Hi, we want a small round companion robot for people with indoor cats. The cat gets bored, the owner is on the sofa, and this thing trundles about the dry floor and starts a game. It should read as a little animal, with an animated face. It avoids furniture by itself, obeys our existing 433 MHz remote and a few spoken words without internet, reacts to a stroke on the head and makes sounds. It puts a laser dot on the floor 25 to 50 cm ahead (class 1, no exceptions) and carries a feather of up to 5 g above its head, which comes off without tools.

It should do at least 0.4 m/s, cross 2 mm floor strips and play for 2 hours on a charge. The electronics people have budgeted 2 W on average at 3.7 V. With the feather's holder on, it has to fit a 110 x 110 x 165 mm box, and it should weigh under 250 g. Somebody will lean a hand on top, so allow 100 N straight down, and it will get knocked off a coffee table, say half a metre. Charging is from an ordinary USB-C supply, 5 V and 1 A; leave room for a plug body of 12.4 x 6.6 mm. Cat hair gets everywhere, so the owner must be able to clean around whatever it drives on with just a small screwdriver.

We're planning 30,000 a year at a middle price: cost matters, but it can't feel like a giveaway. A contract toy moulder makes it for us. Their tools can have plain side slides, nothing fancier, and the hand assembly line wants one size of screw throughout.

# The design

**What the cat and the owner's hand ask for**

I start with three load cases. In play the robot weighs about 200 g, so the floor sees 2 N. A hand adds 100 N, and if two driven wheels take it all, each carries 50 N. A fall from half a metre brings 0.2 kg × 9.81 × 0.5 m, or about 1 J, onto any side.

Energy sets the largest bought part. Two watts for two hours is 4 Wh. A lithium cell of 3.7 V and 1.5 Ah holds 5.5 Wh, or 2.8 hours, and measures 52 × 34 × 8 mm. I lay it level near the ball's middle, with a 64 × 44 mm main board above it. That board's corners reach just over 41 mm from the ball's axis. An 85 mm ball with 2 mm walls has only 40.5 mm inside, so I choose 95 mm.

**A ball that keeps its face up**

A ball rolled by a weight inside would be the purest shape, but its face and feather would roll too. I keep the ball still and drive it on two wheels underneath, steered by their speed difference. Two wheels alone would let it rock onto its belly, so four splayed feet each hide a free roller. Together with two ears they also make it an animal.

The rollers don't swivel. A castor needs trail and room to swing, which a 20.6 mm foot doesn't have. The price is that the rollers skid sideways when the robot spins, so they are hard, slippery acetal and the tyres are soft TPE.

The tyres stand 1.3 mm below the rollers, so they keep most of the weight. The robot leans about 2° onto its front rollers. With the rear rollers just touching the floor, the front ones can stand 1.3 + 1.3 × 34.1/30.1 = 2.8 mm up before the tyres lift, which covers a 2 mm strip.

**Two motors in 29 mm**

Between the tyres I have 34.6 − 5.4 = 29.2 mm. Two small motors end to end need 2 × (15 + 4.2) = 38.4 mm with their shafts. Moving the wheels out gains only about 4 mm before their openings break through the edge of the 53 mm belly. So the motors lie side by side above the axle, pointing opposite ways, and spur gears bring each drive down to its wheel.

The stages are 36/10, 36/12 and 36/12, or 32.4 to 1. At 10,000 rpm the wheel turns at 309 rpm, and a 29 mm tyre gives 0.47 m/s. Each wheel has 5 mN·m running and 25 mN·m at the current limit. Lifting the tyres over a 2 mm strip takes 2 N × 7.35 mm = 14.7 mN·m, shared by two wheels, so the motors have enough. Grip is tighter: the tyre needs a friction coefficient of 0.59 at the strip's edge.

At the limit the last gear's teeth carry 25/7.2 = 3.5 N. Over a 2.2 mm face at module 0.4 with a form factor of 0.3, that is 13 MPa, and under 3 MPa in steady running. Acetal yields at about 60 MPa and endures about 20, so it takes both. The gearbox covers are acetal too, because each is its wheel's greased bearing.

The hand's load decides the axle. With 50 N at the wheel and the reaction in the middle of the cover's bearing, bending is 50 × 3.7 = 185 N·mm, or 235 MPa in a 2 mm pin. Annealed 304 can yield at that, so the axle has to be headed from cold-drawn wire; the parts list says only 304 so far.

**How a hand's weight reaches the floor**

The upper shell presses on the lower shell at the seam. Four posts in the lower shell are screwed to a cradle, and the gearbox pushes up under that cradle, so the four screws pull with 25 N each. The cradle also holds the cell and main board. Its 12 mm walls are there for stiffness as much as for keeping the cell in place.

**The face, and everything that looks through it**

The face tilts up 16.5°, since cat and owner both look down at it. A 1.83 inch screen sits behind a tinted PC visor, which also passes the laser and two infrared pairs and hides them. Separate windows would mean more tools and more edges for claws.

The laser sits about 80 mm up and points 12.5° below the ball's level. The 2.2° lean makes 14.7°, so the dot lands 80/tan 14.7° = 305 mm from the module, about 0.28 m ahead of the ball. If a hard start rocks the robot back onto its rear rollers, the beam still dips 10° and the dot lands 80/tan 10° = 454 mm from the module, or 0.43 m ahead. Pointed 2° higher, it would jump to about 0.55 m, past the 0.5 m allowed. One carrier holds screen, laser, microphone and face board, so the face is built and plugged together on the bench.

The feather hangs from a nylon wand that clicks into a socket behind the crown. A copper disc glued under the crown senses the stroke.

**What 30,000 a year asks of the pieces**

At this volume every plastic piece that we make is injection moulded, apart from the die-cut film and foam. The shells are PC-ABS for the falls, with 2 mm walls; the largest hidden pieces are ABS. One leg tool serves all four corners, because crossed grooves in the foot take the roller's fork at either angle. Four upright holes in the display carrier lie at a slant to its mould. I have them drilled in a jig and accept the extra operation.

All 37 screws are 2 × 8 mm thread-forming. Cell, motors, screen, laser, speaker, switch and pins are bought.

**Hair, wires and the order of assembly**

Each wheel runs in its own well with 0.6 mm of room round its tread, and a skirt on the hub covers the bearing. The belly comes off with three screws from outside and bares the wheels.

Each roller's fork is held by one screw from below and comes out with its roller and pin. Glued in, it would leave the owner picking hair off the pin. The screw stands 8.7 mm from the foot's middle, beside the roller and under the neck, where it finds 6.5 mm of plastic. Elsewhere in the 20.6 mm foot it would meet the roller or come out through the dome. A strip on the fork has two holes, one for either angle, so one fork serves all four corners too.

No wire crosses a moving joint. Motor leads pass through hooks on the cradle, clear of the tyres. The head has one harness with a 110 mm loop, so it can be plugged while the head lies in front of the body.

The legs go into the lower shell first, then speaker and port board, then the drive on its cradle, the cell and the main board. The side caps drop into the lower shell, and the finished head traps them. Two screws from below close the shells, the belly follows, and the wand goes in last. To change a cell, take off the belly, the head and the main board.

**Check against the brief**

- Box: met, 95 × 95 × 149 mm with the wand.
- Mass: met on the estimate of 200 g.
- Speed: met by calculation at the cell's nominal 3.7 V, 0.47 m/s; near the end of a charge it is to be tested.
- Play time: met at the 2 W budget, 2.8 hours.
- 2 mm strips: to be tested. Geometry and torque allow them; grip on a smooth strip is the doubt, and if it falls short the tyres need a softer TPE.
- Laser: not shown yet. The bought module is class 1, but the finished robot must be classified too, with a fault in the laser's driver. By calculation the dot lands 0.28 m ahead of the ball in the forward lean and 0.43 m ahead when a hard start rocks the robot back. Just over 1° of aim error takes it out of range, so the module's order must limit that, or the clamp must allow trimming.
- Feather: 5 g is met: 0.05 N × 22 mm = 1.1 N·mm, under 1 MPa in the 2.4 mm nylon stem, which takes over 30. The wand should pull out at about 11 N, an estimate still to be tested.
- 100 N hand: to be tested. I'd watch the axles and the two small pegs that locate each gearbox cover. A cover bears 50 × 15.1/11.4 = 66 N, which is 16 MPa of shear if both pegs share it and 33 MPa if one takes it all. That sharing has to be worked out, and the pegs thickened if it's uneven.
- Half-metre fall: to be tested.
- USB-C: met. The recess is still 25.7 × 7.3 mm at its floor, which takes the plug body if its corners are rounded by 1 mm, and the inlet takes 5 V. The charger gives the cell 0.5 A, so a full charge takes over 3 hours.
- Cleaning: met, with three screws for the driven wheels and one under each foot for its roller. How many refits the plastic's threads stand is to be tested.
- Face, sounds, remote, voice, touch and avoiding furniture: screen, speaker, antenna, microphone and sensors are in place; circuits, range and reliability are to be tested.
- One screw size: met. Plain slides: met. The slanted leg sockets need none, because each is open above, round the tongue that takes its screw. The mouth's lower edge is 48.7 × cos 41.6° − 4.98 × sin 41.6° = 33.1 mm from the ball's axis and the tongue starts at 36.4 − 2.9 = 33.5 mm, so the mould's lower half reaches the tongue through the mouth and the upper half shapes the rest.
- Price: not costed. Tools, parts and assembly need quotes before release.

Some weak spots stay open. Nothing senses a drop, so this is a floor toy that will drive off a table or down a stair. It needs a sensor that looks down at the front, which isn't in the model yet. The wheels have no encoders, so turns are timed and will drift; whether that will do is a question for the buyer. It isn't sealed and must stay dry.

design.py (build123d, millimetres) builds the pieces and their assembly, and ends with product, the parts list, where each made piece names the folder of its shop programs. Its other words: bodies: what moves as one, the first standing still; joins: how the copies of a body hold; joints: a tree, each at 0 in the pose drawn; holds_by: the pair that keeps a setting, or hand, or load; stops: copies that meet at the end of a range; couples: gears, screws, belts and cables; rolls: how it runs on the floor; cables: drawn only; order: each copy with the way it comes from, and how far; show: about six seconds of the product at work; along: threaded on before the wire is fixed; yearly: how many are made in a year; spec: the ratings, loads, sizes and flows of such a product; drives: what moves each axis; tools: tool points with their payload. Part 1 of 2:

FILE: design.py
"""A ball-shaped companion robot for cats, on two driven wheels and four roller feet."""
from functools import cache
from math import acos, copysign, cos, degrees, pi, radians, sin, sqrt, tan

from build123d import *


# ---- Ball; heights of shell features count from its centre
BALL_R, WALL, SEAM_Z, SEAM_GAP = 47.5, 2, 50, 0.2
ROOM_R = BALL_R - WALL
PLAY, TAPER = 0.1, 0.6
LIP_H, LIP_T = 1.6, 0.95
SCREW_D, SCREW_L, PILOT_D, CLEAR_D, BOSS_D, HEAD_ROOM_D = 2, 8, 1.6, 2.3, 4.4, 4.4
SEAT_T, PILOT_DEPTH, TUBE_D = 1.5, 7.4, 6.8
REAR_SCREWS, REAR_Z, DEEP_PILOT = [(-19.4, 34.6), (19.4, 34.6)], 12, 10

# ---- Face; its z runs out of the ball's centre through the middle of the screen
FACE_TILT, RIM_Z, FLAT_Z = 16.5, 31.5, 40.7
WINDOW_R, BROW_R, BROW_ANGLE, FLANK_ANGLE = 32, 24.6, 34, 35.5
PANEL_R0, PANEL_R1, PANEL_ANGLE0, PANEL_ANGLE1, PANEL_GAP = 26.3, 31.9, 18.5, 22, 0.15
VISOR_R, FLANGE_R, VISOR_ROOM_R, VISOR_T = 46.5, 45.8, 44.6, 1.5
MIC_Y, MIC_HOLE_D, MIC_D, MIC_H, MIC_SEAT_Z = -19.2, 1.2, 5.4, 3, 35.2
BEZEL_SCREWS = [(x, y) for x in (-14.4, 14.4) for y in (-25.4, 25.4)]
SCREEN_W, SCREEN_H, SCREEN_T, SCREEN_CORNER, SCREEN_Z = 39, 32, 2, 4, 35  # 1.83 inch module, ledge and ribbon at its right end
PICTURE_W, PICTURE_H, FRAME_W = 35.5, 30, 1.1  # the lit area, centred on the face
SCREEN_X = (SCREEN_W - PICTURE_W - SCREEN_H + PICTURE_H) / 2
RIBBON_X, RIBBON_W, RIBBON_TAIL = SCREEN_X + SCREEN_W / 2, 14, 5.5
PLATE_T, POCKET_Z, BEZEL_BOSS_Z, CARRIER_W = 1.5, 33.6, 27.8, 62.4
PLATE_Z = RIM_Z - PLATE_T
TAB_X, TAB_W, TAB_Z = 23, 8, 27.5
LASER_D, LASER_L, LASER_Y, LASER_Z, LASER_DIP = 6, 10, 23.5, 28.6, 29
CLAMP_SCREWS, CLAMP_Z, HOOK_W = [(-7.2, 22.2), (7.2, 22.2)], 22.6, 3
EMITTERS, RECEIVERS = [[(x, y) for x in (-26.5, 26.5)] for y in (-2.4, 5.8)]  # where their leads enter the face board
INFRARED_DIP, LEAD_D, LEAD_PITCH, LEAD_RISE, LEAD_L = 25, 0.5, 2.54, 0.6, 1.6
SLEEVE_W, SLEEVE_L, SLEEVE_T, SLEEVE_DROP = 4.2, 7.2, 0.9, 2.2
FACE_BOARD_W, FACE_BOARD_H, FACE_BOARD_Z = 60, 26, 27.2
FACE_BOARD_SCREWS = [(-24, -9.8), (24, 9.8)]
CHIN_SCREWS, CHIN_Z, FOOT_TOP_Y = [(-5, -22.4), (5, -22.4)], -19, -18.2
BROW_SCREWS, ARM_Z, ARM_TOP_Y = [(-25, -15), (25, -15)], 21.5, 18.2

# ---- Ears, side caps, wand
EAR_X, EAR_Z, EAR_R, EAR_DISH_R, EAR_T, EAR_DISH_T = 29, 34.7, 11.8, 8.8, 6.4, 4.2
TENON_W, TENON_T, TENON_Z = 4.2, 4, 32
CAP_R, CAP_T, GROOVE_L, GROOVE_W, GROOVE_DEPTH = 16.6, 1.8, 15.8, 1.7, 0.65
CAP_FLANGE_R, CAP_FLANGE_X, CAP_FLANGE_T, CAP_KEY_W = 18, 40.55, 1.15, 1.3
CAP_RIB_L, CAP_RIB_T, CAP_RIB_PITCH, CAP_RIB_Z = 8, 1.2, 9, 11.5
WAND_D, WAND_RISE, WAND_BEND_R, WAND_LEAN, RING_R, RING_STRAIGHT = 2.4, 28.1, 42, 45, 5, 3.8
WAND_Y, WAND_FOOT_Z, WAND_FLAT, WAND_SEAT_Z = 12, 30.2, 0.7, 43.5
FINGER_Z, BARB_Z, BARB_X, BARB_W = 39.5, 32, 0.85, 0.9
CROWN_PAD_Z, ELECTRODE_D, ELECTRODE_T = 44.6, 16, 0.3

# ---- Legs; places along a leg count from the ball's centre
LEG_AZIMUTHS, LEG_DROP, LEG_L = (45, 135, 225, 315), 41.6, 60.7
COLLAR_D, COLLAR_END, NECK_D = 13.2, 48.7, 9.8
NECK_END, SOCKET_D, LEG_SEAT_Z, LEG_SCREW_R = COLLAR_END - 6, NECK_D + 1.5 * PLAY, -26.8, 35.7
TONGUE_D, SHUT_OFF, NECK_WEB, NECK_SLOT = 5.2, 2.5, 3.8, 1.5
MOUTH_R = COLLAR_END * cos(radians(LEG_DROP))
DOME_R, DOME_SKIRT, DOME_T = 10.3, 2, 1.8
FORK_R, FORK_W, FORK_FLAT_Z, FORK_SCREW_R = 9.1, 4, 8.7, 8.7
ROLLER_D, ROLLER_W, CHEEK_R = 15.6, 7.3, 6.5
ROLLER_LIFT = 1.3  # the robot leans 2 degrees onto its front rollers, and its tyres grip despite the mouldings' scatter or a floor edge of 2.5
ROLLER_PIN_D, ROLLER_PIN_L, ROLLER_WEB = 2, 16, 1.8
FOOT_R, DOME_Z = LEG_L * cos(radians(LEG_DROP)), SEAM_Z - LEG_L * sin(radians(LEG_DROP))
ROLLER_Z = ROLLER_LIFT + ROLLER_D / 2

# ---- Belly base; heights count from the floor
BELLY_Z, BELLY_TOP, BELLY_R, BELLY_FLOOR_T = 4, 12.5, 26.6, 1.2
BELLY_SCREW, BELLY_BOSS_Z, DRIVE_WAY = (0, 23.2), 7.5, (-30, 21.1)
BELLY_PEGS, PEG_D = [(-24.8, 11), (24.8, -11)], 1.6

# ---- Drive; its z runs along the axle, its x to the rear and its y up
TYRE_D, TYRE_W, TRACK, AXLE_Y, TREAD_BLOCKS = 29, 5.4, 34.6, 2, 64
RIM_D, AXLE_D, AXLE_END_D, AXLE_L, AXLE_Z, HUB_Z = 24, 2, 1.7, 19.5, 0.4, 15.9
WHEEL_GAP, WELL_T, SKIRT_L = 0.6, 1.2, 1.1
WELL_R, WELL_X = TYRE_D / 2 + WHEEL_GAP, (TRACK + TYRE_W) / 2 + WHEEL_GAP
MODULE, PINION_TEETH, SMALL_TEETH, WHEEL_TEETH, SHIFT, BACKLASH = 0.4, 10, 12, 36, 0.25, 0.08
GEAR_W, SMALL_W, FIRST_Z, SECOND_Z, OUTPUT_Z, END_PLAY = 2.2, 2.7, 4.1, 6.7, 9.3, 0.15
GEAR_PIN_D, GEAR_PIN_L, PIN_ROOM, WEB_RECESS, PINION_W = 1.5, 10, 0.4, 0.9, 2.8  # ISO 2338 pins are up to 0.25 long or short
MOTOR_D, MOTOR_FLATS, MOTOR_L, MOTOR_Z, MOTOR_SHAFT_D, MOTOR_SHAFT_L, MOTOR_TAGS = 12, 10, 15, 2.5, 1, 4.2, 7
CASE_Z, CASE_T, CASE_R, CASE_TOP, COVER_T = 12.7, 1.2, 9.1, 24, 1.5
COVER_SCREWS, COVER_PEGS, CASE_BOSS_X = [(-17.3, 8.2), (11.6, 20.8)], [(-10, -6.6), (2.4, 21.5)], 16.3
CASE_PAD_X, CASE_PAD_Z, CASE_SEAT = 11, 10, CASE_TOP + 0.5
STAGE = MODULE * (SMALL_TEETH + WHEEL_TEETH) / 2
FIRST_ANGLE, MOTOR_ANGLE = 80, 119
SECOND_AT = Vector(STAGE, 0)
FIRST_AT = SECOND_AT + Vector(STAGE, 0).rotate(Axis.Z, FIRST_ANGLE)
MOTOR_AT = FIRST_AT + Vector(MODULE * (PINION_TEETH + WHEEL_TEETH) / 2, 0).rotate(Axis.Z, MOTOR_ANGLE)
GEAR_PINS = [(FIRST_AT, 1.6), (SECOND_AT, 3.2)]  # each is shut in between two blind holes

# ---- Cell, boards, speaker and ports; heights count from the floor
CELL_L, CELL_W, CELL_T, CELL_Y, CELL_Z = 52, 34, 8, 1, 43.7
CRADLE_L, CRADLE_Z, CRADLE_T, PAD_T, LINER_T, HOOK_X = 68, TYRE_D / 2 + CASE_SEAT, 1.8, 2, 0.25, 35.2
CRADLE_SCREWS, CRADLE_SOCKET, CRADLE_BAY = [(x, y) for x in (-32.5, 32.5) for y in (-23.8, 23.8)], 0.6, 2.2
BOARD_T, MAIN_L, MAIN_W, MAIN_Y, MAIN_Z = 1.2, 64, 44, 6, 53.1
MAIN_SCREWS, MAIN_PEGS = [[(k * s * 29.3, CELL_Y + s * 13.5) for s in (-1, 1)] for k in (1, -1)]
BOARD_HOLE_D, BOARD_PEG_D = 2.2, 2
PORT_Z, PORT_W, PORT_FRONT, PORT_REAR, PORT_PEGS, PORT_ARM_W = 39.5, 31, 22.7, 42.3, [(-13, 28.8), (13, 28.8)], 4.4
PANEL_Y, PANEL_T, USB_X, LAMP_X, SWITCH_X, SWITCH_Y, SWITCH_TRAVEL = 43.8, 1.25, -6, 1.2, 8, 39.4, 2
PORTS_Z = PORT_Z + BOARD_T + 1.7
SPEAKER_D, SPEAKER_T, SPEAKER_Y, SPEAKER_Z, GASKET_T, BAFFLE_Y = 20, 4, 26.5, 29.3, 2, 31.9
GASKET_BORE, GRILLE, GRILLE_W, GRILLE_PITCH, DUCT_X = 13.8, (5, 8, 10, 8, 5), 1.2, 2.8, 12.4
MAIN_SOCKETS = {"face": (1, -12.3), "right motor": (-28, -4), "left motor": (28, -5.4), "cell": (26.6, 5.4),
                "port": (6, 24), "speaker": (-8, 24.4)}
FACE_SOCKETS = {"main": (-1, 2.6), "screen": (13.6, 0), "laser": (-11, 9.4), "microphone": (-9, -8.5), "touch": (14, 9.4)}
PORT_SOCKET, ANTENNA_AT = (4.2, 26.8), (-25, 24)

FACE = Plane((0, 0, 0), (1, 0, 0), (0, -cos(radians(FACE_TILT)), sin(radians(FACE_TILT))))
LASER = Plane((0, LASER_Y, LASER_Z), (1, 0, 0), (0, -sin(radians(LASER_DIP)), cos(radians(LASER_DIP))))
INFRARED = Pos(0, 0, LEAD_RISE) * Rot(INFRARED_DIP, 0, 0) * Pos(0, 0, LEAD_L)
UPRIGHT = FACE.location.inverse()
LEG = Plane((0, 0, 0), (0, 1, 0), (cos(radians(LEG_DROP)), 0, -sin(radians(LEG_DROP)))).location
NECK = Pos(-FOOT_R, 0, SEAM_Z - DOME_Z) * LEG
UP = (Align.CENTER, Align.CENTER, Align.MIN)
CUT, KEEP = Mode.SUBTRACT, Mode.INTERSECT


# ---- Features that many pieces share
def polar(r, angle):
    return r * cos(radians(angle)), r * sin(radians(angle))


def rod(d, z0, z1, mode=Mode.ADD):
    with Locations((0, 0, min(z0, z1))):
        Cylinder(d / 2, abs(z1 - z0), align=UP, mode=mode)


def slab(w, l, z0, z1, mode=Mode.ADD):
    with Locations((0, 0, min(z0, z1))):
        Box(w, l, abs(z1 - z0), align=UP, mode=mode)


def post(d, root, tip, mode=Mode.ADD, draft=TAPER):
    """A drafted boss or cored hole, d across at its tip."""
    h = abs(tip - root)
    with Locations(Location((0, 0, root), (0 if tip > root else 180, 0, 0))):
        Cone(d / 2 + h * tan(radians(draft)), d / 2, h, align=UP, mode=mode)


def rib(w, l, root, tip, mode=Mode.ADD, draft=TAPER):
    """A drafted rib or pocket, w by l at its tip."""
    h = abs(tip - root)
    e = h * tan(radians(draft))
    with Locations(Location((0, 0, root), (90 if tip > root else -90, 0, 0))):
        Wedge(w + 2 * e, h, l + 2 * e, e, e, w + e, l + e, align=(Align.CENTER, Align.MIN, Align.CENTER), mode=mode)


def drafted(sketch, root, tip, mode=Mode.ADD, draft=TAPER):
    """An outline that lies at root, raised to tip with draft."""
    base = Plane.XY.offset(root) * sketch.face()
    extrude(base if (base.normal_at().Z > 0) == (tip > root) else -base, abs(tip - root), taper=draft, mode=mode)


def lead_in(d, mouth, way, size=0.3):
    """The chamfer at the mouth of a hole that runs up (way 1) or down (-1)."""
    post(d - 0.1, mouth, mouth + way * (size + 0.05), CUT, 45)


def pilot(mouth, way, depth=PILOT_DEPTH):
    post(PILOT_D - 2 * depth * tan(radians(TAPER)), mouth, mouth + way * depth, CUT)
    lead_in(PILOT_D, mouth, way)


def peg(d, root, length=1):
    """A locating peg with a lead-in; it points down if its length is negative."""
    rod(d, root, root + length)
    post(d - 0.6, root + length, root + length + copysign(0.3, length), draft=45)


def ball(r, mode=Mode.ADD):
    """A sphere with its poles on the y axis and its seam underneath, clear of a face piece's front."""
    Sphere(r, rotation=(90, 0, -90), mode=mode)


def shell_openings():
    """The face opening and the side caps' seats, which both shells share."""
    split(bisect_by=FACE.offset(RIM_Z - PLAY / 2), keep=Keep.BOTTOM)
    with Locations(Rot(0, 90, 0), Rot(0, -90, 0)):
        rod(2 * CAP_R, CAP_FLANGE_X + 1, BALL_R + 1, CUT)


def cap_ribs(side):
    """Ribs behind the side caps' flanges, taken out of a shell's room; they bear a fall on the side."""
    with GridLocations(2 * (CAP_FLANGE_X - PLAY) - CAP_RIB_L, CAP_RIB_PITCH, 2, 3):
        rib(CAP_RIB_L, CAP_RIB_T, side * 33, side * CAP_RIB_Z, CUT)


def lip(r0, r1, start, sweep, z0, z1):
    with BuildPart() as ring:
        with BuildSketch(Plane.XZ.rotated((0, 0, start))):
            with Locations(((r0 + r1) / 2, (z0 + z1) / 2)):
                Rectangle(r1 - r0, abs(z1 - z0))
        revolve(revolution_arc=sweep)
    return ring.part


# ---- Shells
@cache
def upper_room():
    with BuildPart() as room:
        Sphere(ROOM_R)
        split(bisect_by=Plane.XY.offset(CROWN_PAD_Z), keep=Keep.BOTTOM)
        with Locations(*REAR_SCREWS):
            post(BOSS_D - 0.4, 30, REAR_Z, CUT)
        with GridLocations(2 * EAR_X, 0, 2, 1):  # wells for the ears' tenons
            rib(TENON_W + 3, TENON_T + 3, 42, TENON_Z - SEAT_T, CUT)
        with Locations((0, WAND_Y)):
            post(WAND_D + 2.5, BALL_R, BARB_Z - 0.7, CUT)
        with BuildPart(mode=CUT):  # bosses for the face's arms
            with Locations(*BROW_SCREWS):
                post(BOSS_D - 0.4, 40, ARM_Z)
            split(bisect_by=Plane(FACE.y_dir * (ARM_TOP_Y + PLAY / 2), z_dir=FACE.y_dir))
        cap_ribs(1)
    return room.part


def make_upper_shell():
    with BuildPart() as shell:
        Sphere(BALL_R)
        add(upper_room(), mode=CUT)
        split(bisect_by=Plane.XY, keep=Keep.TOP)
        shell_openings()
        add(lip(ROOM_R - 1, ROOM_R + LIP_T + PLAY, 23, 134, 0, LIP_H + 2 * PLAY), mode=CUT)
        for start in (-39, 204):
            add(lip(ROOM_R, ROOM_R + LIP_T, start, 15, -LIP_H, 0))
        with Locations(*REAR_SCREWS):
            pilot(REAR_Z, 1, DEEP_PILOT)
        with Locations(*BROW_SCREWS):
            pilot(ARM_Z + SEAT_T, 1, DEEP_PILOT + SEAT_T)
        with GridLocations(2 * EAR_X, 0, 2, 1):
            rib(TENON_W + PLAY, TENON_T + PLAY, 42, TENON_Z, CUT)
            rod(CLEAR_D, TENON_Z - SEAT_T, TENON_Z, CUT)
        with Locations((0, WAND_Y)):  # the wand's socket: a ledge keys its flat, two fingers catch in its groove
            rod(WAND_D + PLAY, WAND_FOOT_Z, BALL_R, CUT)
            rib(WAND_D - 0.3, 6, WAND_FOOT_Z, FINGER_Z, CUT)
            with Locations((0, WAND_FLAT + PLAY / 2 + 0.4)):
                slab(WAND_D, 0.8, FINGER_Z, WAND_SEAT_Z)
        with BuildSketch(Plane.XZ.offset(-WAND_Y)):
            for s in (-1, 1):
                with Locations((s * (BARB_X + 0.3), BARB_Z)):
                    Trapezoid(1.4, 0.6, 45, rotation=s * 90)
        extrude(amount=BARB_W / 2, both=True)
        with Locations(Rot(-degrees(WAND_Y / BALL_R) - 0.2, 0, 0)):
            post(WAND_D - 0.4, BALL_R + 0.2, BALL_R - 0.6, CUT, 45)
    return shell.part


@cache
def collar():
    """The seat of a leg: its upper side rises straight into the ball."""
    with BuildPart() as part:
        with BuildSketch(Plane.XY.offset(COLLAR_END)):
            Ellipse(COLLAR_D / 2, COLLAR_D / 2)
        with BuildSketch(Plane.XY.offset(ROOM_R - 0.3)):
            with Locations((0, 1.6)):
                Ellipse(COLLAR_D / 2 + 0.5, COLLAR_D / 2 + 2.1)
        loft(ruled=True)
    return part.part


@cache
def leg_boss():
    """The block round a leg's socket inside the ball, and the rib under the neck's end."""
    with BuildPart() as boss:
        with Locations((MOUTH_R, 0)):
            rib(10.6, COLLAR_D, -40, LEG_SEAT_Z + SEAT_T)
            rib(16.2, NECK_WEB, -40, LEG_SEAT_Z - 4.8)
    return boss.part


@cache
def leg_window():
    """Round the tongue that takes the screw a socket is open above, so that the mould's halves pass each other."""
    with BuildPart() as opening:
        with Locations((MOUTH_R - 5.5, 0)):
            rib(10, SOCKET_D - 0.4, -20, -38, draft=SHUT_OFF)
        with Locations((MOUTH_R, 0)):
            post(TONGUE_D, -38, -20, CUT, SHUT_OFF)
    return opening.part


@cache
def leg_socket():
    """The whole neck goes into the collar, and a screw draws the flat on its end up against the tongue."""
    with BuildPart() as socket:
        with Locations(LEG):
            rod(SOCKET_D, NECK_END - 1.5, COLLAR_END)
        split(bisect_by=Plane.XY.offset(LEG_SEAT_Z), keep=Keep.BOTTOM)
        with BuildPart():
            add(leg_window())
            split(bisect_by=Plane(LEG * Plane.ZX.location))
        with Locations((LEG_SCREW_R, 0)):
            rod(CLEAR_D, LEG_SEAT_Z, LEG_SEAT_Z + SEAT_T)
    return socket.part


@cache
def well_walls(floor):
    """The outer walls of the wheel wells."""
    with BuildPart() as walls:
        with Locations(Pos(0, AXLE_Y, floor) * Rot(0, 90, 0)):
            Cylinder(WELL_R + 1.5 * WELL_T, 2 * BALL_R)
        with Locations(*[(s * (WELL_X + WELL_T / 2 + 0.2), AXLE_Y) for s in (-1, 1)]):
            rib(WELL_T, 40, floor, floor + 18, KEEP)
    return walls.part


@cache
def lower_room():
    floor, port_z, speaker_z = BELLY_TOP + SEAT_T - SEAM_Z, PORT_Z - SEAM_Z, SPEAKER_Z - SEAM_Z
    with BuildPart() as room:
        Sphere(ROOM_R)
        split(bisect_by=Plane.XY.offset(floor), keep=Keep.TOP)
        with PolarLocations(0, 4, LEG_AZIMUTHS[0]):
            add(leg_boss(), mode=CUT)
        add(well_walls(floor), mode=CUT)
        with Locations(*REAR_SCREWS):
            post(TUBE_D, -32, REAR_Z, CUT)
        with Locations(*CRADLE_SCREWS):
            post(BOSS_D - 0.4, -33, CRADLE_Z + CRADLE_SOCKET - SEAM_Z, CUT)
        cap_ribs(-1)
        with GridLocations(2 * CAP_FLANGE_X + 1, 0, 2, 1):  # keys that keep the caps' grooves upright
            rib(5, CAP_KEY_W, -26, -CAP_R - 2 * PLAY, CUT)
        with Locations((0, PANEL_Y - PANEL_T + 3.1)):  # the wall behind the port panel
            rib(28.6, 6, -20, PORTS_Z - SEAM_Z + 5.3, CUT)
        with Locations((0, SPEAKER_Y - 0.8)):  # the speaker's slot
            rib(SPEAKER_D + 2.8, 1.2, -38, port_z, CUT)
        with Locations(*[(s * (SPEAKER_D / 2 + 1), SPEAKER_Y + 2.4) for s in (-1, 1)]):
            rib(1.2, 7.4, -38, port_z, CUT)
        with Locations((0, BAFFLE_Y + 0.7)):  # its baffle and its duct, whose walls carry the port board outside the USB-C socket's solder pins
            rib(2 * DUCT_X + 1.2, 1.2, -38, port_z, CUT)
        with Locations(*[(s * DUCT_X, BAFFLE_Y + 7) for s in (-1, 1)]):
            rib(1.2, 12.6, -38, port_z, CUT)
        with Locations((-8.3, SPEAKER_Y - 0.5), (8.3, SPEAKER_Y - 0.5)):  # lands without draft hold the speaker upright against its gasket
            slab(1, 1, speaker_z - SPEAKER_D / 2, speaker_z + 5, CUT)
        with Locations((0, (SPEAKER_Y + BAFFLE_Y) / 2)):
            rib(1.6, 6.4, -38, speaker_z - SPEAKER_D / 2, CUT)
        with BuildSketch(Plane.XZ.offset(-SPEAKER_Y + 2)):
            with Locations((0, speaker_z)):
                Circle(SPEAKER_D / 2 - 3)
                with Locations((0, 5.5)):
                    Trapezoid(SPEAKER_D - 5.6, 11, 90 - degrees(0.2 / 11), rotation=180)
        extrude(amount=-2.2)
    return room.part


@cache
def grille():
    """Slots through the shell and on through the speaker's baffle."""
    with BuildPart() as slots:
        for k, height in enumerate(GRILLE):
            with BuildSketch(Plane.XZ.offset(-BALL_R)):
                with Locations(((k - len(GRILLE) // 2) * GRILLE_PITCH, SPEAKER_Z - SEAM_Z)):
                    SlotOverall(height, GRILLE_W + 0.2, rotation=90)
            extrude(amount=BALL_R - BAFFLE_Y + 0.4, taper=TAPER)
    return slots.part


def make_lower_shell():
    floor_z, ports_z = BELLY_TOP - SEAM_Z, PORTS_Z - SEAM_Z
    with BuildPart() as shell:
        Sphere(BALL_R)
        with Locations(*[Rot(0, 0, a) * LEG for a in LEG_AZIMUTHS]):
            add(collar())
        fillet(shell.edges(Select.NEW), 1.3)
        fillet([e for f in shell.faces().filter_by(GeomType.PLANE) for e in f.edges()], 0.5)
        add(lower_room(), mode=CUT)
        slab(100, 100, floor_z, 0, KEEP)
        add(lip(BALL_R - 2 * SEAM_GAP, BALL_R + 1, 0, 360, -SEAM_GAP, 1), mode=CUT)  # the seam's line
        with Locations(*REAR_SCREWS):
            post(TUBE_D, 0, REAR_Z)
        shell_openings()
        with BuildPart():  # the rear lip runs out into the wall below it
            add(lip(ROOM_R - 1, ROOM_R + LIP_T, 24, 132, -5, LIP_H))
            post(2 * ROOM_R - 0.5, LIP_H, -5, CUT)
        for start in (-40, 203):
            add(lip(ROOM_R - 1, ROOM_R + LIP_T + PLAY, start, 17, -LIP_H - 2 * PLAY, 0), mode=CUT)
        with PolarLocations(0, 4, LEG_AZIMUTHS[0]):
            add(leg_socket(), mode=CUT)
        with BuildSketch(Plane.XY.offset(floor_z)):  # the way for the drive
            Circle(BELLY_R - 0.2)
            with Locations((0, sum(DRIVE_WAY) / 2)):
                RectangleRounded(2 * WELL_X - PLAY, DRIVE_WAY[1] - DRIVE_WAY[0], 3, mode=KEEP)
        extrude(amount=SEAT_T, mode=CUT)
        with Locations(BELLY_SCREW):
            post(BOSS_D - 0.4, floor_z, BELLY_BOSS_Z - SEAM_Z)
            pilot(BELLY_BOSS_Z - SEAM_Z, 1)
        with Locations(*BELLY_PEGS):
            rod(PEG_D + 1.5 * PLAY, floor_z, floor_z + SEAT_T, CUT)
        with Locations(*REAR_SCREWS):
            post(HEAD_ROOM_D, -32, REAR_Z - SEAT_T, CUT)
            rod(CLEAR_D, REAR_Z - SEAT_T, REAR_Z, CUT)
        with Locations(*CRADLE_SCREWS):
            pilot(CRADLE_Z + CRADLE_SOCKET - SEAM_Z, -1, DEEP_PILOT)
        with BuildSketch(Plane.XZ.offset(-BALL_R)):  # room for a USB-C plug of 12.4 x 6.6
            with Locations((0, ports_z)):
                RectangleRounded(26, 7.6, 2.5)
        extrude(amount=BALL_R - PANEL_Y, taper=2, mode=CUT)
        with BuildSketch(Plane.XZ.offset(-PANEL_Y)):  # USB-C socket of 8.94 x 3.26, charge lamp, switch
            with Locations((USB_X, ports_z)):
                RectangleRounded(9.6, 3.9, 0.6)
            with Locations((LAMP_X, ports_z)):
                Circle(0.6)
            with Locations((SWITCH_X, ports_z)):
                RectangleRounded(4.4 + SWITCH_TRAVEL, 3.8, 0.3)
        extrude(amount=PANEL_T + 0.3, mode=CUT)
        add(grille(), mode=CUT)
    return shell.part


def make_belly_base():
    top_r, floor = sqrt(BALL_R ** 2 - (SEAM_Z - BELLY_TOP) ** 2), BELLY_Z + BELLY_FLOOR_T
    with BuildPart() as base:
        with BuildSketch(Plane.XZ):
            with BuildLine():
                Polyline((BELLY_R, BELLY_Z + 0.8), (BELLY_R - 0.8, BELLY_Z), (0, BELLY_Z), (0, floor), (BELLY_R - 2.2, floor),
                         (BELLY_R - 1.5, floor + 0.7), (BELLY_R - 0.5, BELLY_TOP), (top_r, BELLY_TOP), (top_r - 0.1, BELLY_TOP - 0.25))
                flank = Line((BELLY_R, BELLY_Z + 0.8), (BELLY_R + 0.15, BELLY_Z + 2.6))
                TangentArc(flank @ 1, (top_r - 0.1, BELLY_TOP - 0.25), tangent=flank % 1)
            make_face()
        revolve()
        with BuildPart():  # the ends of the wheel wells; they also guide the gearbox, and keep its covers shut
            with Locations((0, AXLE_Y)):
                with GridLocations(2 * (CASE_Z + COVER_T + 3 * PLAY + 5), 2 * WELL_R + WELL_T, 2, 2):
                    rib(10, WELL_T, floor, BELLY_TOP)
                rib(2 * (CASE_Z + COVER_T), 40, BELLY_TOP, BELLY_TOP - 1, CUT, 45)
            post(2 * BELLY_R - 2.4, BELLY_TOP, floor, KEEP, 7)
            with Locations(BELLY_SCREW):  # the belly comes off from outside, to clear hair from the wheels
                post(TUBE_D - 0.5, floor, BELLY_BOSS_Z)
        with Locations(BELLY_SCREW):
            post(HEAD_ROOM_D - 0.2, BELLY_Z, BELLY_BOSS_Z - SEAT_T, CUT)
            rod(CLEAR_D, BELLY_Z, BELLY_BOSS_Z, CUT)
        with Locations(*BELLY_PEGS):
            peg(PEG_D, BELLY_TOP)
        with Locations(*CHIN_SCREWS):  # tubes up to the face's feet
            post(TUBE_D - 0.3, floor, SEAM_Z + CHIN_Z)
            post(HEAD_ROOM_D - 0.2, BELLY_Z, SEAM_Z + CHIN_Z - SEAT_T, CUT)
            rod(CLEAR_D, BELLY_Z, SEAM_Z + CHIN_Z, CUT)
        with BuildSketch(Plane.XY.offset(BELLY_Z)):
            with Locations((-TRACK / 2, AXLE_Y), (TRACK / 2, AXLE_Y)):
                RectangleRounded(TYRE_W + 2 * WHEEL_GAP, 2 * sqrt(WELL_R ** 2 - (TYRE_D / 2 - floor) ** 2), 1)
        extrude(amount=BELLY_FLOOR_T, mode=CUT)
    return base.part


def make_ear():
    with BuildPart() as ear:
        with BuildSketch(Plane.XY):
            with BuildLine():
                dish = (EAR_DISH_R ** 2 + (sag := (EAR_T - EAR_DISH_T) / 2) ** 2) / (2 * sag)
                RadiusArc((0, EAR_DISH_T / 2), (EAR_DISH_R, EAR_T / 2), -dish)
                ThreePointArc((EAR_DISH_R, EAR_T / 2), (EAR_R, 0), (EAR_DISH_R, -EAR_T / 2))
                RadiusArc((EAR_DISH_R, -EAR_T / 2), (0, -EAR_DISH_T / 2), -dish)  # the back is like the front
                Line((0, -EAR_DISH_T / 2), (0, EAR_DISH_T / 2))
            make_face()
        revolve(axis=Axis.Y)
        with Locations((-EAR_X, 0, -EAR_Z)):
            Sphere(BALL_R + PLAY / 2, rotation=(0, 0, 180), mode=CUT)
        rib(TENON_W, TENON_T, 4.8, TENON_Z - EAR_Z)
        pilot(TENON_Z - EAR_Z, 1, 9)
        add(ear_hollows(), mode=CUT)
    return ear.part


@cache
def ear_hollows():
    """Two cored slots beside the tenon keep the ear's walls even."""
    with BuildPart() as hollows:
        with Locations((-4.5, 0)):
            rib(3.9, 1.3, -8, 12)
        with Locations((5, 0)):
            rib(4.9, 1.3, -8, 12)
        Cylinder(EAR_R - 1.6, 4, rotation=(90, 0, 0), mode=KEEP)
    return hollows.part


def make_side_cap():
    edge_r = CAP_R - PLAY
    with BuildPart() as cap:
        with BuildSketch(Plane.XZ) as section:
            Polygon((0, CAP_FLANGE_X), (edge_r + 0.03, CAP_FLANGE_X), (edge_r - 0.08, BALL_R), (0, BALL_R), align=None)
            Circle(BALL_R, mode=KEEP)
            fillet(section.vertices().sort_by(Axis.X)[-2], 0.35)
            with Locations((0, CAP_FLANGE_X)):
                Rectangle(CAP_FLANGE_R, CAP_FLANGE_T, align=Align.MIN)
            with BuildSketch(mode=CUT):
                Polygon((0, CAP_FLANGE_X), (edge_r - 1.4, CAP_FLANGE_X), (edge_r - 1.7, BALL_R), (0, BALL_R), align=None)
                Circle(BALL_R - CAP_T, mode=KEEP)
        revolve()
        with GridLocations(0, 2 * (CAP_R + 1.1), 1, 2):
            slab(CAP_KEY_W + 3 * PLAY, 2, CAP_FLANGE_X, CAP_FLANGE_X + CAP_FLANGE_T, CUT)
        add(cap_groove(), mode=CUT)
    return cap.part


def cap_groove():
    with BuildPart() as groove:
        with BuildSketch(Plane.XY.offset(CAP_FLANGE_X)):
            SlotOverall(GROOVE_L, GROOVE_W, rotation=90)
        extrude(amount=10)
        ball(BALL_R - GROOVE_DEPTH, CUT)
        fillet(groove.faces().filter_by(GeomType.SPHERE)[0].edges(), GROOVE_DEPTH - 0.05)
    return groove.part


@cache
def wand_path():
    """The stem's centre line, from the ring to the foot; the ring lies in the xy plane."""
    with BuildLine(Plane.YZ) as path:
        bend = JernArc((-RING_R - RING_STRAIGHT / 2, 0), (-1, 0), WAND_BEND_R, WAND_LEAN)
        Line(bend @ 1, bend @ 1 + (bend % 1) * WAND_RISE)
    return path.wire()


def make_wand():
    with BuildPart() as wand:
        with BuildSketch(Plane(wand_path() @ 0, z_dir=wand_path() % 0)):
            Circle(WAND_D / 2)
        sweep(path=wand_path())
        chamfer(wand.edges().sort_by(Axis.Z)[0], 0.4)
        foot = Plane(wand_path() @ 1, (1, 0, 0), -(wand_path() % 1)).offset(-WAND_FOOT_Z)
        with BuildSketch(Plane(foot.location * Plane.XZ.location)):  # the groove for the socket's barbs
            with Locations((BARB_X + 0.25, BARB_Z - PLAY)):
                Trapezoid(1.8, 0.6, 45, rotation=90)
        revolve(axis=Axis(foot.origin, foot.z_dir), mode=CUT)
        with Locations(foot.location * Pos(0, WAND_FLAT + 0.5)):
            slab(2 * WAND_D, 1, WAND_FOOT_Z - 1, WAND_SEAT_Z, CUT)
        with BuildSketch(mode=Mode.PRIVATE) as centre:
            SlotCenterToCenter(RING_STRAIGHT, 2 * RING_R, rotation=90)
        ring = centre.sketch.face().outer_wire()
        with BuildSketch(Plane(ring @ 0, z_dir=ring % 0)):
            Circle(WAND_D / 2 + 0.05)
        sweep(path=ring)
    return wand.part


# ---- Face
@cache
def window(grow=0.0):
    """The bezel's opening: a circle that the brow and the chin reach into."""
    with BuildSketch() as opening:
        with BuildLine():
            for s in (0, 180):
                ThreePointArc(*[polar(BROW_R, s + 90 + k * BROW_ANGLE) for k in (-1, 0, 1)])
                ThreePointArc(*[polar(WINDOW_R, s + k * (90 - FLANK_ANGLE)) for k in (-1, 0, 1)])
                for k in (-1, 1):
                    Line(polar(BROW_R, s + 90 + k * BROW_ANGLE), polar(WINDOW_R, s + 90 + k * FLANK_ANGLE))
        make_face()
        fillet([v for v in opening.vertices() if abs(Vector(v).length - WINDOW_R) < 0.01], 1.4)
        fillet([v for v in opening.vertices() if abs(Vector(v).length - BROW_R) < 0.01], 2.6)
        if grow:
            offset(amount=grow)
    return opening.sketch


@cache
def brow_outline(grow=0.0):
    with BuildSketch() as outline:
        with BuildLine():
            inner = ThreePointArc(*[polar(PANEL_R0, 90 + k * PANEL_ANGLE0) for k in (-1, 0, 1)])
            outer = ThreePointArc(*[polar(PANEL_R1, 90 + k * PANEL_ANGLE1) for k in (-1, 0, 1)])
            Line(inner @ 0, outer @ 0)
            Line(inner @ 1, outer @ 1)
        make_face()
        fillet(outline.vertices(), 1.1)
        if grow:
            offset(amount=grow)
    return outline.sketch


def skin(part, r):
    """The face of a piece that lies on the sphere of radius r."""
    return max((f for f in part.faces().filter_by(GeomType.SPHERE) if abs(Vector(f.vertices()[0]).length - r) < 0.01), key=lambda f: f.area)


def make_bezel():
    with BuildPart() as bezel:
        ball(BALL_R)
        split(bisect_by=Plane.XY.offset(RIM_Z))
        ball(FLANGE_R + PLAY / 2, CUT)
        extrude(window(), BALL_R, dir=(0, 0, 1), mode=CUT)
        extrude(brow_outline(), BALL_R, dir=(0, 0, 1), mode=CUT)
        fillet(max(skin(bezel, BALL_R).inner_wires(), key=lambda w: w.length).edges(), 0.35)
        with Locations(*BEZEL_SCREWS):
            post(BOSS_D - 0.4, BALL_R, BEZEL_BOSS_Z)
        ball(BALL_R, KEEP)
        with Locations(*BEZEL_SCREWS):
            pilot(BEZEL_BOSS_Z, 1)
    return bezel.part


def make_brow_panel():
    with BuildPart() as panel:
        extrude(brow_outline(-PANEL_GAP), BALL_R, dir=(0, 0, 1))
        ball(BALL_R, KEEP)
        fillet(skin(panel, BALL_R).edges(), 0.25)
        with BuildPart():  # flange behind the bezel
            extrude(brow_outline(0.7), BALL_R, dir=(0, 0, 1))
            ball(FLANGE_R, KEEP)
        ball(FLANGE_R - 1, CUT)
        with Locations((-5, PANEL_R0 + 1.4), (5, PANEL_R0 + 1.4)):  # pegs that stand on the carrier
            post(1.6, 36.8, RIM_Z)
        split(bisect_by=Plane.XY.offset(RIM_Z))
    return panel.part


def make_visor():
    with BuildPart() as visor:
        ball(VISOR_R)
        split(bisect_by=Plane.XY.offset(FLAT_Z), keep=Keep.BOTTOM)
        fillet(visor.faces().filter_by(GeomType.PLANE)[0].edges(), 1)
        extrude(window(-PLAY), BALL_R, dir=(0, 0, 1), mode=KEEP)
        with BuildPart():  # flange behind the bezel
            ball(FLANGE_R)
            slab(100, 100, RIM_Z, FLAT_Z - 0.5, KEEP)
        split(bisect_by=Plane.XY.offset(RIM_Z))
        with BuildPart(mode=CUT):
            ball(VISOR_ROOM_R)
            split(bisect_by=Plane.XY.offset(FLAT_Z - VISOR_T), keep=Keep.BOTTOM)
            with BuildSketch(Plane.XY.offset(SCREEN_Z + SCREEN_T)):  # the frame that the screen's border lies on
                RectangleRounded(PICTURE_W + 0.4 + 2 * FRAME_W, PICTURE_H + 0.4 + 2 * FRAME_W, SCREEN_CORNER)
                RectangleRounded(PICTURE_W + 0.4, PICTURE_H + 0.4, SCREEN_CORNER - FRAME_W, mode=CUT)
            extrude(amount=3, mode=CUT)
            with Locations((0, MIC_Y)):
                rod(MIC_D + 1.4, MIC_SEAT_Z + MIC_H - 0.2, FLAT_Z, CUT)  # squeezes the boot's 1 mm lip
        with Locations((0, MIC_Y)):
            rod(MIC_HOLE_D, MIC_SEAT_Z, FLAT_Z, CUT)
            lead_in(MIC_HOLE_D, MIC_SEAT_Z + MIC_H - 0.2, 1, 0.7)
        with BuildSketch():  # notches for the brow panel and the bezel's bosses
            with Locations((0, PANEL_R0 + 4.5)):
                Rectangle(29, 10)
            for x, y in BEZEL_SCREWS:
                SlotCenterPoint((x * 1.1, y * 1.1), (x, y), BOSS_D + 0.2)
            add(brow_outline(1))
        extrude(amount=BALL_R, mode=CUT)
    return visor.part


def make_display_carrier(drilled=True):
    with BuildPart() as carrier:
        slab(CARRIER_W, 80, PLATE_Z, RIM_Z)
        with BuildPart():  # tabs that lie behind both shells' edges
            with GridLocations(2 * TAB_X, 0, 2, 1):
                slab(TAB_W, 80, TAB_Z, PLATE_Z)
            ball(ROOM_R - PLAY - PLATE_T, CUT)
        ball(ROOM_R - PLAY, KEEP)
        with BuildSketch(mode=Mode.PRIVATE) as pocket:
            with Locations((SCREEN_X, 0)):
                RectangleRounded(SCREEN_W + 3, SCREEN_H + 3, SCREEN_CORNER + 1.5)
        drafted(pocket.sketch, RIM_Z, SCREEN_Z + 1)
        with BuildSketch(Plane((SCREEN_X, 0, PLATE_Z))):
            RectangleRounded(SCREEN_W, SCREEN_H, SCREEN_CORNER)
        extrude(amount=POCKET_Z - PLATE_T - PLATE_Z, mode=CUT)
        with Locations((RIBBON_X + 0.3, 0)):  # the ribbon folds round the screen's ledge
            rib(3.6, RIBBON_W + 1, FLAT_Z, PLATE_Z, CUT)
        with Locations((0, MIC_Y)):
            post(MIC_D + 1.8, RIM_Z, MIC_SEAT_Z + 1.2)
            rod(MIC_D - PLAY, MIC_SEAT_Z, FLAT_Z, CUT)
            rib(MIC_D + 2.6, 3.2, FLAT_Z, RIM_Z, CUT)
            slab(5.6, 3.2, PLATE_Z, RIM_Z, CUT)  # passes the microphone's JST SH plug of 5 x 2.8
        with BuildSketch(Plane((SCREEN_X, 0, POCKET_Z))):
            RectangleRounded(SCREEN_W + 0.3, SCREEN_H + 0.3, SCREEN_CORNER)
        extrude(amount=3, mode=CUT)
        with BuildPart():  # sleeves up to the visor keep each emitter's light from its receiver
            for x, y in EMITTERS:
                pitch = RECEIVERS[0][1] - y
                with BuildSketch(mode=Mode.PRIVATE) as sleeve:
                    with Locations((x, y + pitch / 2 - SLEEVE_DROP)):
                        SlotOverall(pitch + SLEEVE_L + 2 * SLEEVE_T + 0.2, SLEEVE_W + 2 * SLEEVE_T + 0.2, rotation=90)
                drafted(sleeve.sketch, RIM_Z, FLAT_Z)
            ball(VISOR_ROOM_R - 2 * PLAY, KEEP)
        for x, y in EMITTERS + RECEIVERS:
            with BuildSketch(Plane((x, y - SLEEVE_DROP, PLATE_Z))):
                RectangleRounded(SLEEVE_W, SLEEVE_L, 1.8)
            extrude(amount=FLAT_Z - PLATE_Z, taper=-TAPER, mode=CUT)
        with Locations(*FACE_BOARD_SCREWS, *[(-x, y) for x, y in FACE_BOARD_SCREWS]):
            rod(BOSS_D - 0.2, FACE_BOARD_Z, PLATE_Z)
        with Locations((RIBBON_X + 2.2, FACE_BOARD_SCREWS[1][1])):  # a web ties this boss to the pocket's wall
            slab(3, BOSS_D - 0.4, RIM_Z, RIM_Z + 2.8)
        with Locations(*FACE_BOARD_SCREWS):
            rod(BOSS_D - 0.2, RIM_Z, RIM_Z + 2.8)
            pilot(FACE_BOARD_Z, 1)
        with Locations(*BEZEL_SCREWS):
            post(BOSS_D + 2.2, PLATE_Z, BEZEL_BOSS_Z - SEAT_T)
            post(BOSS_D - 0.2, RIM_Z, BEZEL_BOSS_Z, CUT)
            lead_in(BOSS_D - 0.1, RIM_Z, -1)
            rod(CLEAR_D, BEZEL_BOSS_Z - SEAT_T, BEZEL_BOSS_Z, CUT)
        with BuildPart():  # the upper half of the laser's seat, aimed at the floor 0.3 m ahead
            with Locations((0, LASER_Y + 1.75)):
                rib(LASER_D + 2.6, 10.7, PLATE_Z, CLAMP_Z + SEAT_T)
            with Locations(LASER):
                rod(LASER_D, -LASER_L, 0, CUT)
                with Locations((0, PLAY - 5)):
                    slab(10, 10, -LASER_L, 0, CUT)
        with BuildSketch(Plane.XY.offset(RIM_Z)):
            with Locations((0, LASER_Y - 0.7)):
                SlotOverall(4, 2.6, rotation=90)
        extrude(amount=-5, mode=CUT)
        with Locations(*CLAMP_SCREWS):
            post(BOSS_D - 0.2, PLATE_Z, CLAMP_Z + SEAT_T)
            rod(BOSS_D - 0.2, RIM_Z, RIM_Z + 1.1)
            pilot(CLAMP_Z + SEAT_T, 1)
        with BuildPart():  # feet for the two screws that tie the head to the belly
            with Locations(*[(x, FOOT_TOP_Y - 6) for x, _ in CHIN_SCREWS]):
                rib(BOSS_D - 0.2, 12, PLATE_Z, 12)
            with Locations(UPRIGHT * Pos(0, CHIN_SCREWS[0][1] + BOSS_D / 2 - 20)):
                slab(30, 40, CHIN_Z, 0, KEEP)
        with Locations(*[(x, FOOT_TOP_Y - 3.6) for x, _ in CHIN_SCREWS]):
            rib(1.6, 4.6, RIM_Z, 20.3, CUT)
        with BuildPart():  # arms for the two screws that tie the upper shell to the face
            with Locations(*[(x, ARM_TOP_Y - 4) for x, _ in BROW_SCREWS]):
                rib(5, 8, PLATE_Z, 18.4)
            with Locations(UPRIGHT):
                slab(100, 100, ARM_Z, BALL_R, KEEP)
        if drilled:  # the four upright holes lie at a slant to the mould's pull
            with Locations(*[UPRIGHT * Pos(x, y) for x, y in CHIN_SCREWS]):
                rod(PILOT_D, CHIN_Z, CHIN_Z + 8, CUT)
                lead_in(PILOT_D, CHIN_Z, 1)
            with Locations(*[UPRIGHT * Pos(x, y) for x, y in BROW_SCREWS]):
                rod(CLEAR_D + PLAY, ARM_Z, ARM_Z + 4, CUT)
    return carrier.part

def make_laser_clamp():  # the lower half of the laser's seat
    with BuildPart() as clamp:
        with Locations((0, LASER_Y + 0.2)):
            rib(LASER_D + 2.2, 7.2, CLAMP_Z, LASER_Z)
        with Locations(LASER):
            slab(12, 20, -0.4, 6, CUT)
            with Locations((0, 5 - PLAY)):
                slab(12, 10, -LASER_L, 0, CUT)
        with BuildSketch(Plane.XY.offset(CLAMP_Z)):
            with Locations((0, CLAMP_SCREWS[0][1])):
                SlotCenterToCenter(2 * CLAMP_SCREWS[1][0], 4.8)
        extrude(amount=SEAT_T)
        with Locations(LASER):
            with Locations((0, -LASER_D / 2 - 0.7)):  # a finger that hooks behind the laser
                slab(HOOK_W, 1.4, -LASER_L - 1, -4.4)
            with Locations((0, -LASER_D / 2)):
                slab(HOOK_W, 2.8, -LASER_L - 1.3, -LASER_L - 2 * PLAY)
            rod(LASER_D - 0.04, -LASER_L, 0, CUT)
        with Locations(*CLAMP_SCREWS):
            rod(CLEAR_D, CLAMP_Z, CLAMP_Z + SEAT_T, CUT)
    return clamp.part


# ---- Legs
def dome_room(r):
    Sphere(r, arc_size1=0, align=UP)
    post(2 * r, -DOME_SKIRT, 0, draft=1)


@cache
def neck_hollows():
    """Two cored slots keep the neck's walls even."""
    with BuildPart() as hollows:
        with Locations(Pos(0, 0, 9.1) * Rot(0, 90, 0)):
            with GridLocations(0, NECK_WEB + NECK_SLOT, 1, 2):
                rib(6, NECK_SLOT, -18, -6)
        with Locations(NECK * Pos(0, -3.5)):
            slab(NECK_D, 10, NECK_END - 3, LEG_L - DOME_R, KEEP)
    return hollows.part


def make_leg():
    seat = SEAM_Z + LEG_SEAT_Z - DOME_Z
    with BuildPart() as leg:
        Sphere(DOME_R, arc_size1=0, align=UP)
        rod(2 * DOME_R, -DOME_SKIRT, 0)
        fillet(leg.edges().sort_by(Axis.Z)[0], 0.5)
        with Locations(NECK):  # the whole neck runs on into the collar, and a level flat on its end clocks it
            rod(NECK_D, NECK_END, LEG_L - DOME_R + 2)
        chamfer(leg.faces().filter_by(GeomType.PLANE).sort_by(Axis.Z)[-1].edges(), 0.3)
        split(bisect_by=Plane.XY.offset(seat), keep=Keep.BOTTOM)
        with Locations((LEG_SCREW_R - FOOT_R, 0)):
            pilot(seat, -1)
        add(neck_hollows(), mode=CUT)
        with BuildPart(mode=CUT):  # crossed grooves take the fork at any of the four corners
            dome_room(FORK_R)
            with BuildPart(mode=KEEP):
                with PolarLocations(0, 2, 45, 180):
                    rib(30, FORK_W + PLAY, -DOME_SKIRT, DOME_R)
            dome_room(DOME_R - DOME_T)
        with Locations((-FORK_SCREW_R, 0)):  # the fork's screw runs up into the root of the neck
            post(BOSS_D - 0.4, 5.6, -DOME_SKIRT)
            pilot(-DOME_SKIRT, 1, 6.9)
    return leg.part


def make_roller_fork():
    axle_z, gap, screw_x = ROLLER_Z - DOME_Z, ROLLER_W / 2 + 2 * PLAY, FORK_SCREW_R / sqrt(2)
    with BuildPart() as fork:
        Sphere(FORK_R, rotation=(90, 0, -90))
        slab(30, FORK_W, axle_z + 2, FORK_FLAT_Z, KEEP)
        with Locations((0, 0, axle_z)):
            Sphere(CHEEK_R, rotation=(0, 90, 0))
        with BuildSketch(Plane.XY.offset(-DOME_SKIRT - SEAT_T)):  # a strip under the foot's edge, with a screw hole for either angle
            with Locations((screw_x, 0)):
                SlotCenterToCenter(2 * screw_x, BOSS_D, rotation=90)
            with Locations((screw_x, -screw_x), (screw_x, screw_x)):
                Circle(CLEAR_D / 2, mode=CUT)
        extrude(amount=SEAT_T)
        for side in (-1, 1):
            with BuildSketch(Plane((0, side * CHEEK_R, axle_z), (1, 0, 0), (0, -side, 0))):
                RectangleRounded(2 * gap + 0.15, ROLLER_D + 0.9, 1.6)
            extrude(amount=CHEEK_R, taper=TAPER, mode=CUT)
        with Locations(Pos(0, 0, axle_z) * Rot(0, 90, 0)):
            rod(ROLLER_PIN_D + PLAY / 2, -DOME_R, DOME_R, CUT)  # the dome's skirt shuts the pin in
    return fork.part


def make_roller():
    r, half, bore = ROLLER_D / 2, ROLLER_W / 2, ROLLER_PIN_D / 2 + PLAY
    with BuildPart() as roller:
        with BuildSketch(Plane.XZ) as section:
            with BuildLine():
                ThreePointArc((r - 0.65, -half), (r, 0), (r - 0.65, half))
                side = [(r - 0.65, half), (r - 2.6, half), (r - 2.7, ROLLER_WEB / 2), (2.3, ROLLER_WEB / 2), (2.1, half), (bore + 0.3, half), (bore, half - 0.3)]
                Polyline(*side, *[(x, -z) for x, z in reversed(side)])
            make_face()
            fillet([v for v in section.vertices() if v.X > r - 1], 1.2)
        revolve()
    return roller.part


# ---- Drive
def teeth(count, shift):
    """Involute teeth of 20 degrees; the first points along x."""
    pitch_r, pressure = MODULE * count / 2, radians(20)
    base_r, tip_r, root_r = pitch_r * cos(pressure), pitch_r + MODULE * (1 + shift), pitch_r - MODULE * (1.25 - shift)
    half = (MODULE * (pi / 2 + 2 * shift * tan(pressure)) - BACKLASH / 2) / (2 * pitch_r) + tan(pressure) - pressure
    low = max(base_r, root_r)
    flank = [(r, degrees(half - tan(acos(base_r / r)) + acos(base_r / r))) for r in (low, 0.55 * low + 0.45 * tip_r, tip_r)]
    with BuildSketch() as gear:
        with BuildLine():
            for k in range(count):
                a, foot = 360 * k / count, flank[0][1]
                for s in (-1, 1):
                    ThreePointArc(*[polar(r, a + s * t) for r, t in flank])
                    if low > root_r:
                        Line(polar(root_r, a + s * foot), polar(low, a + s * foot))
                Line(polar(tip_r, a - flank[2][1]), polar(tip_r, a + flank[2][1]))
                Line(polar(root_r, a + foot), polar(root_r, a + 360 / count - foot))
        make_face()
    return gear.sketch


def bore(d, z0, z1):
    rod(d, z0, z1, CUT)
    lead_in(d, z0, 1, 0.2)


def make_pinion():
    with BuildPart() as pinion:
        extrude(teeth(PINION_TEETH, SHIFT), PINION_W, dir=(0, 0, 1))
        bore(MOTOR_SHAFT_D - 0.02, 0, PINION_W)
    return pinion.part


def make_compound_gear():
    with BuildPart() as gear:
        extrude(teeth(WHEEL_TEETH, -SHIFT), GEAR_W, dir=(0, 0, 1))
        with BuildSketch():
            Circle(5.2)
            Circle(2, mode=CUT)
        extrude(amount=WEB_RECESS, mode=CUT)
        extrude(Plane.XY.offset(GEAR_W) * teeth(SMALL_TEETH, SHIFT), SMALL_W, dir=(0, 0, 1))
        bore(GEAR_PIN_D + PLAY, 0, GEAR_W + SMALL_W)
    return gear.part


def make_output_gear():
    with BuildPart() as gear:
        extrude(teeth(WHEEL_TEETH, -SHIFT), GEAR_W, dir=(0, 0, 1))
        with BuildSketch(Plane.XY.offset(GEAR_W)):
            Circle(5.2)
            Circle(2.2, mode=CUT)
        extrude(amount=-WEB_RECESS, mode=CUT)
        post(3.6, 0, FIRST_Z - OUTPUT_Z)
        bore(AXLE_D - 0.03, FIRST_Z - OUTPUT_Z, GEAR_W)
    return gear.part


def axle_profile():
    """The wheel's end is thinner, so that its knurl (1.95 at most) passes the cover's bearing, and the hub stops on the step."""
    r, end, step = AXLE_D / 2, AXLE_END_D / 2, HUB_Z - AXLE_Z
    return [(0, 0), (r - 0.3, 0), (r, 0.3), (r, step - 0.1), (end, step + 0.2), (end, AXLE_L - 0.3), (end - 0.3, AXLE_L), (0, AXLE_L)]


def make_axle():  # its two knurls, under the gear and the wheel, are drawn plain
    with BuildPart() as axle:
        with BuildSketch(Plane.XZ):
            Polygon(*axle_profile(), align=None)
        revolve()
    return axle.part


def make_wheel_hub():
    half, boss_end = TYRE_W / 2, HUB_Z - TRACK / 2
    with BuildPart() as hub:
        rod(RIM_D, -half, half)
        chamfer(hub.edges().filter_by(GeomType.CIRCLE), 0.3)
        rod(RIM_D + 1.2, -0.6, 0.6)
        post(RIM_D - 2.6, -half, half - 1.4, CUT, 1)
        post(BOSS_D + 2.8, half - 1.4, boss_end - SKIRT_L, draft=1)
        rod(BOSS_D + 0.9, boss_end - SKIRT_L, boss_end, CUT)  # a skirt over the cover's bearing keeps hair off the axle
        bore(AXLE_END_D - 0.03, boss_end, half)
    return hub.part


def make_tyre():
    r, half, bore_r = TYRE_D / 2, TYRE_W / 2, RIM_D / 2 - 0.25  # stretched onto the rim
    with BuildPart() as tyre:
        with BuildSketch(Plane.XZ) as section:
            with Locations((bore_r, 0)):
                Rectangle(r - bore_r, TYRE_W, align=(Align.MIN, Align.CENTER))
            fillet(section.vertices().group_by(Axis.X)[-1], 1.2)
            with Locations((r, 0)):
                Rectangle(0.6, 0.8, mode=CUT)
            with Locations((RIM_D / 2, 0)):
                Rectangle(1.2, 1.2, mode=CUT)  # sits on the hub's bead
        revolve()
        for side in (-1, 1):
            with PolarLocations(r, TREAD_BLOCKS, 90 / TREAD_BLOCKS * (2 + side)):
                slab(0.6, 0.45, side * 0.4, side * half, CUT)
    return tyre.part


@cache
def case_outline(inset=0.0):
    corner = 4.2
    centres = [(SECOND_AT, CASE_R), (FIRST_AT, CASE_R), (Vector(CASE_BOSS_X - 0.9, CASE_TOP - corner), corner)]
    centres += [(Vector(-c.X, c.Y), r) for c, r in reversed(centres)]
    with BuildSketch() as outline:
        with BuildLine():
            ways = []
            for (a, ra), (b, rb) in zip(centres, centres[1:] + centres[:1]):
                ways.append((b - a).normalized().rotate(Axis.Z, -degrees(acos((ra - rb) / (b - a).length))))
                Line(a + ways[-1] * (ra - inset), b + ways[-1] * (rb - inset))
            for k, (c, r) in enumerate(centres):
                ThreePointArc(*[c + way.normalized() * (r - inset) for way in (ways[k - 1], ways[k - 1] + ways[k], ways[k])])
        make_face()
    return outline.sketch


def motor_outline(grow, at=(0, 0)):
    with BuildSketch() as outline:
        with Locations(at):
            Circle(MOTOR_D / 2 + grow)
            Rectangle(2 * MOTOR_D, MOTOR_FLATS + 2 * grow, mode=KEEP)
    return outline.sketch


@cache
def gear_room():
    """One side of the gearbox: its own gears, and the can of the other side's motor."""
    other, web = Vector(-MOTOR_AT.X, MOTOR_AT.Y), CASE_T / 2 + 0.15
    with BuildPart() as room:
        drafted(case_outline(CASE_T), CASE_Z, web)
        drafted(motor_outline(CASE_T + 0.1, MOTOR_AT), web, MOTOR_Z + CASE_T, CUT)
        drafted(motor_outline(CASE_T + 0.2, other), web, CASE_Z - 4, CUT)
        with Locations(Rot(-90, 0, 0)):
            with GridLocations(2 * CASE_BOSS_X, 0, 2, 1):
                rod(BOSS_D, CASE_TOP - PILOT_DEPTH - CASE_T, CASE_TOP, CUT)
        post(BOSS_D, web, FIRST_Z - END_PLAY, CUT)
        for at, top in ((FIRST_AT, FIRST_Z), (SECOND_AT, SECOND_Z)):
            with Locations(at):
                post(3.5, web, top - END_PLAY, CUT)
        with Locations(*COVER_SCREWS):
            post(BOSS_D - 0.2, web, CASE_Z, CUT)
        with Locations(*COVER_PEGS):
            post(3.2, web, CASE_Z, CUT)
        drafted(motor_outline(0.22, other), CASE_Z, -MOTOR_Z)
    return room.part


def make_gearbox_case():
    sides = (Rot(0, 0, 0), Rot(0, 180, 0))
    with BuildPart() as case:
        for side in (-1, 1):
            drafted(case_outline(), 0, side * CASE_Z)
        with Locations(Rot(-90, 0, 0)):  # six level pads bear on the cradle, and two pegs place it
            with GridLocations(2 * CASE_PAD_X, 2 * CASE_PAD_Z, 2, 2):
                rod(BOSS_D - 0.4, CASE_TOP - CASE_T / 2, CASE_SEAT)
            with GridLocations(2 * CASE_BOSS_X, 0, 2, 1):
                rod(BOSS_D, CASE_TOP - 2, CASE_SEAT)
            with Locations((CASE_PAD_X, -CASE_PAD_Z), (-CASE_PAD_X, CASE_PAD_Z)):
                peg(PEG_D, CASE_SEAT)
        with Locations(*sides):
            add(gear_room(), mode=CUT)
            post(AXLE_D + PLAY / 2, FIRST_Z, 0, CUT)
            lead_in(AXLE_D + PLAY, FIRST_Z - END_PLAY, -1)
            with Locations(MOTOR_AT):
                rod(4 + PLAY, MOTOR_Z, MOTOR_Z + CASE_T, CUT)
            for (at, foot), top in zip(GEAR_PINS, (FIRST_Z, SECOND_Z)):
                with Locations(at):
                    rod(GEAR_PIN_D + 0.02, top, foot, CUT)
                    lead_in(GEAR_PIN_D + 0.05, top - END_PLAY, -1, 0.15)
            with Locations(*COVER_SCREWS):
                pilot(CASE_Z, -1)
            with Locations(*COVER_PEGS):
                peg(PEG_D, CASE_Z)
        with Locations(Rot(-90, 0, 0)):
            with GridLocations(2 * CASE_BOSS_X, 0, 2, 1):
                pilot(CASE_SEAT, -1)
    return case.part


def make_gearbox_cover():  # of acetal, as it is the wheel's greased bearing
    top = CASE_Z + COVER_T
    with BuildPart() as cover:
        drafted(case_outline(0.13), CASE_Z, top, draft=2)
        rod(BOSS_D + 0.4, top, HUB_Z - 2 * END_PLAY)
        with BuildPart():  # the roof of the wheel well
            post(2 * (WELL_R + WELL_T) - 0.1, top, WELL_X - WHEEL_GAP / 2, draft=0.5)
            post(2 * WELL_R - 0.1, WELL_X, top, CUT, 0.5)
            split(bisect_by=Plane.ZX.rotated((TAPER, 0, 0)))
        rod(BOSS_D, OUTPUT_Z + GEAR_W + END_PLAY, CASE_Z)  # a thrust boss keeps the output gear's web clear
        bore(AXLE_D + PLAY, OUTPUT_Z + GEAR_W + END_PLAY, HUB_Z)
        for (at, foot), z in zip(GEAR_PINS, (FIRST_Z, SECOND_Z)):
            mouth = z + GEAR_W + SMALL_W + END_PLAY
            with Locations(at):
                post(3.5, CASE_Z, mouth)
                bore(GEAR_PIN_D + PLAY / 2, mouth, foot + GEAR_PIN_L + PIN_ROOM)
        with Locations(*COVER_SCREWS):
            rod(CLEAR_D, CASE_Z, top, CUT)
        with Locations(*COVER_PEGS):
            rod(PEG_D + PLAY, CASE_Z, top, CUT)
        with BuildSketch(Plane.XY.offset(CASE_Z)):  # the other motor's tags come through here, and their leads slip in from the edge
            with Locations((-MOTOR_AT.X, MOTOR_AT.Y)):
                SlotOverall(10.4, 3)
                Rectangle(4.4, MOTOR_FLATS, align=(Align.CENTER, Align.MIN))
        extrude(amount=COVER_T, mode=CUT)
    return cover.part


# ---- Cradle, pads, boards
def port_arms():
    with BuildSketch() as arms:
        for x, y in PORT_PEGS:
            SlotArc(Edge.make_line((x, CELL_Y + CELL_W / 2 + CRADLE_BAY), (x, y)), PORT_ARM_W)
    return arms.sketch
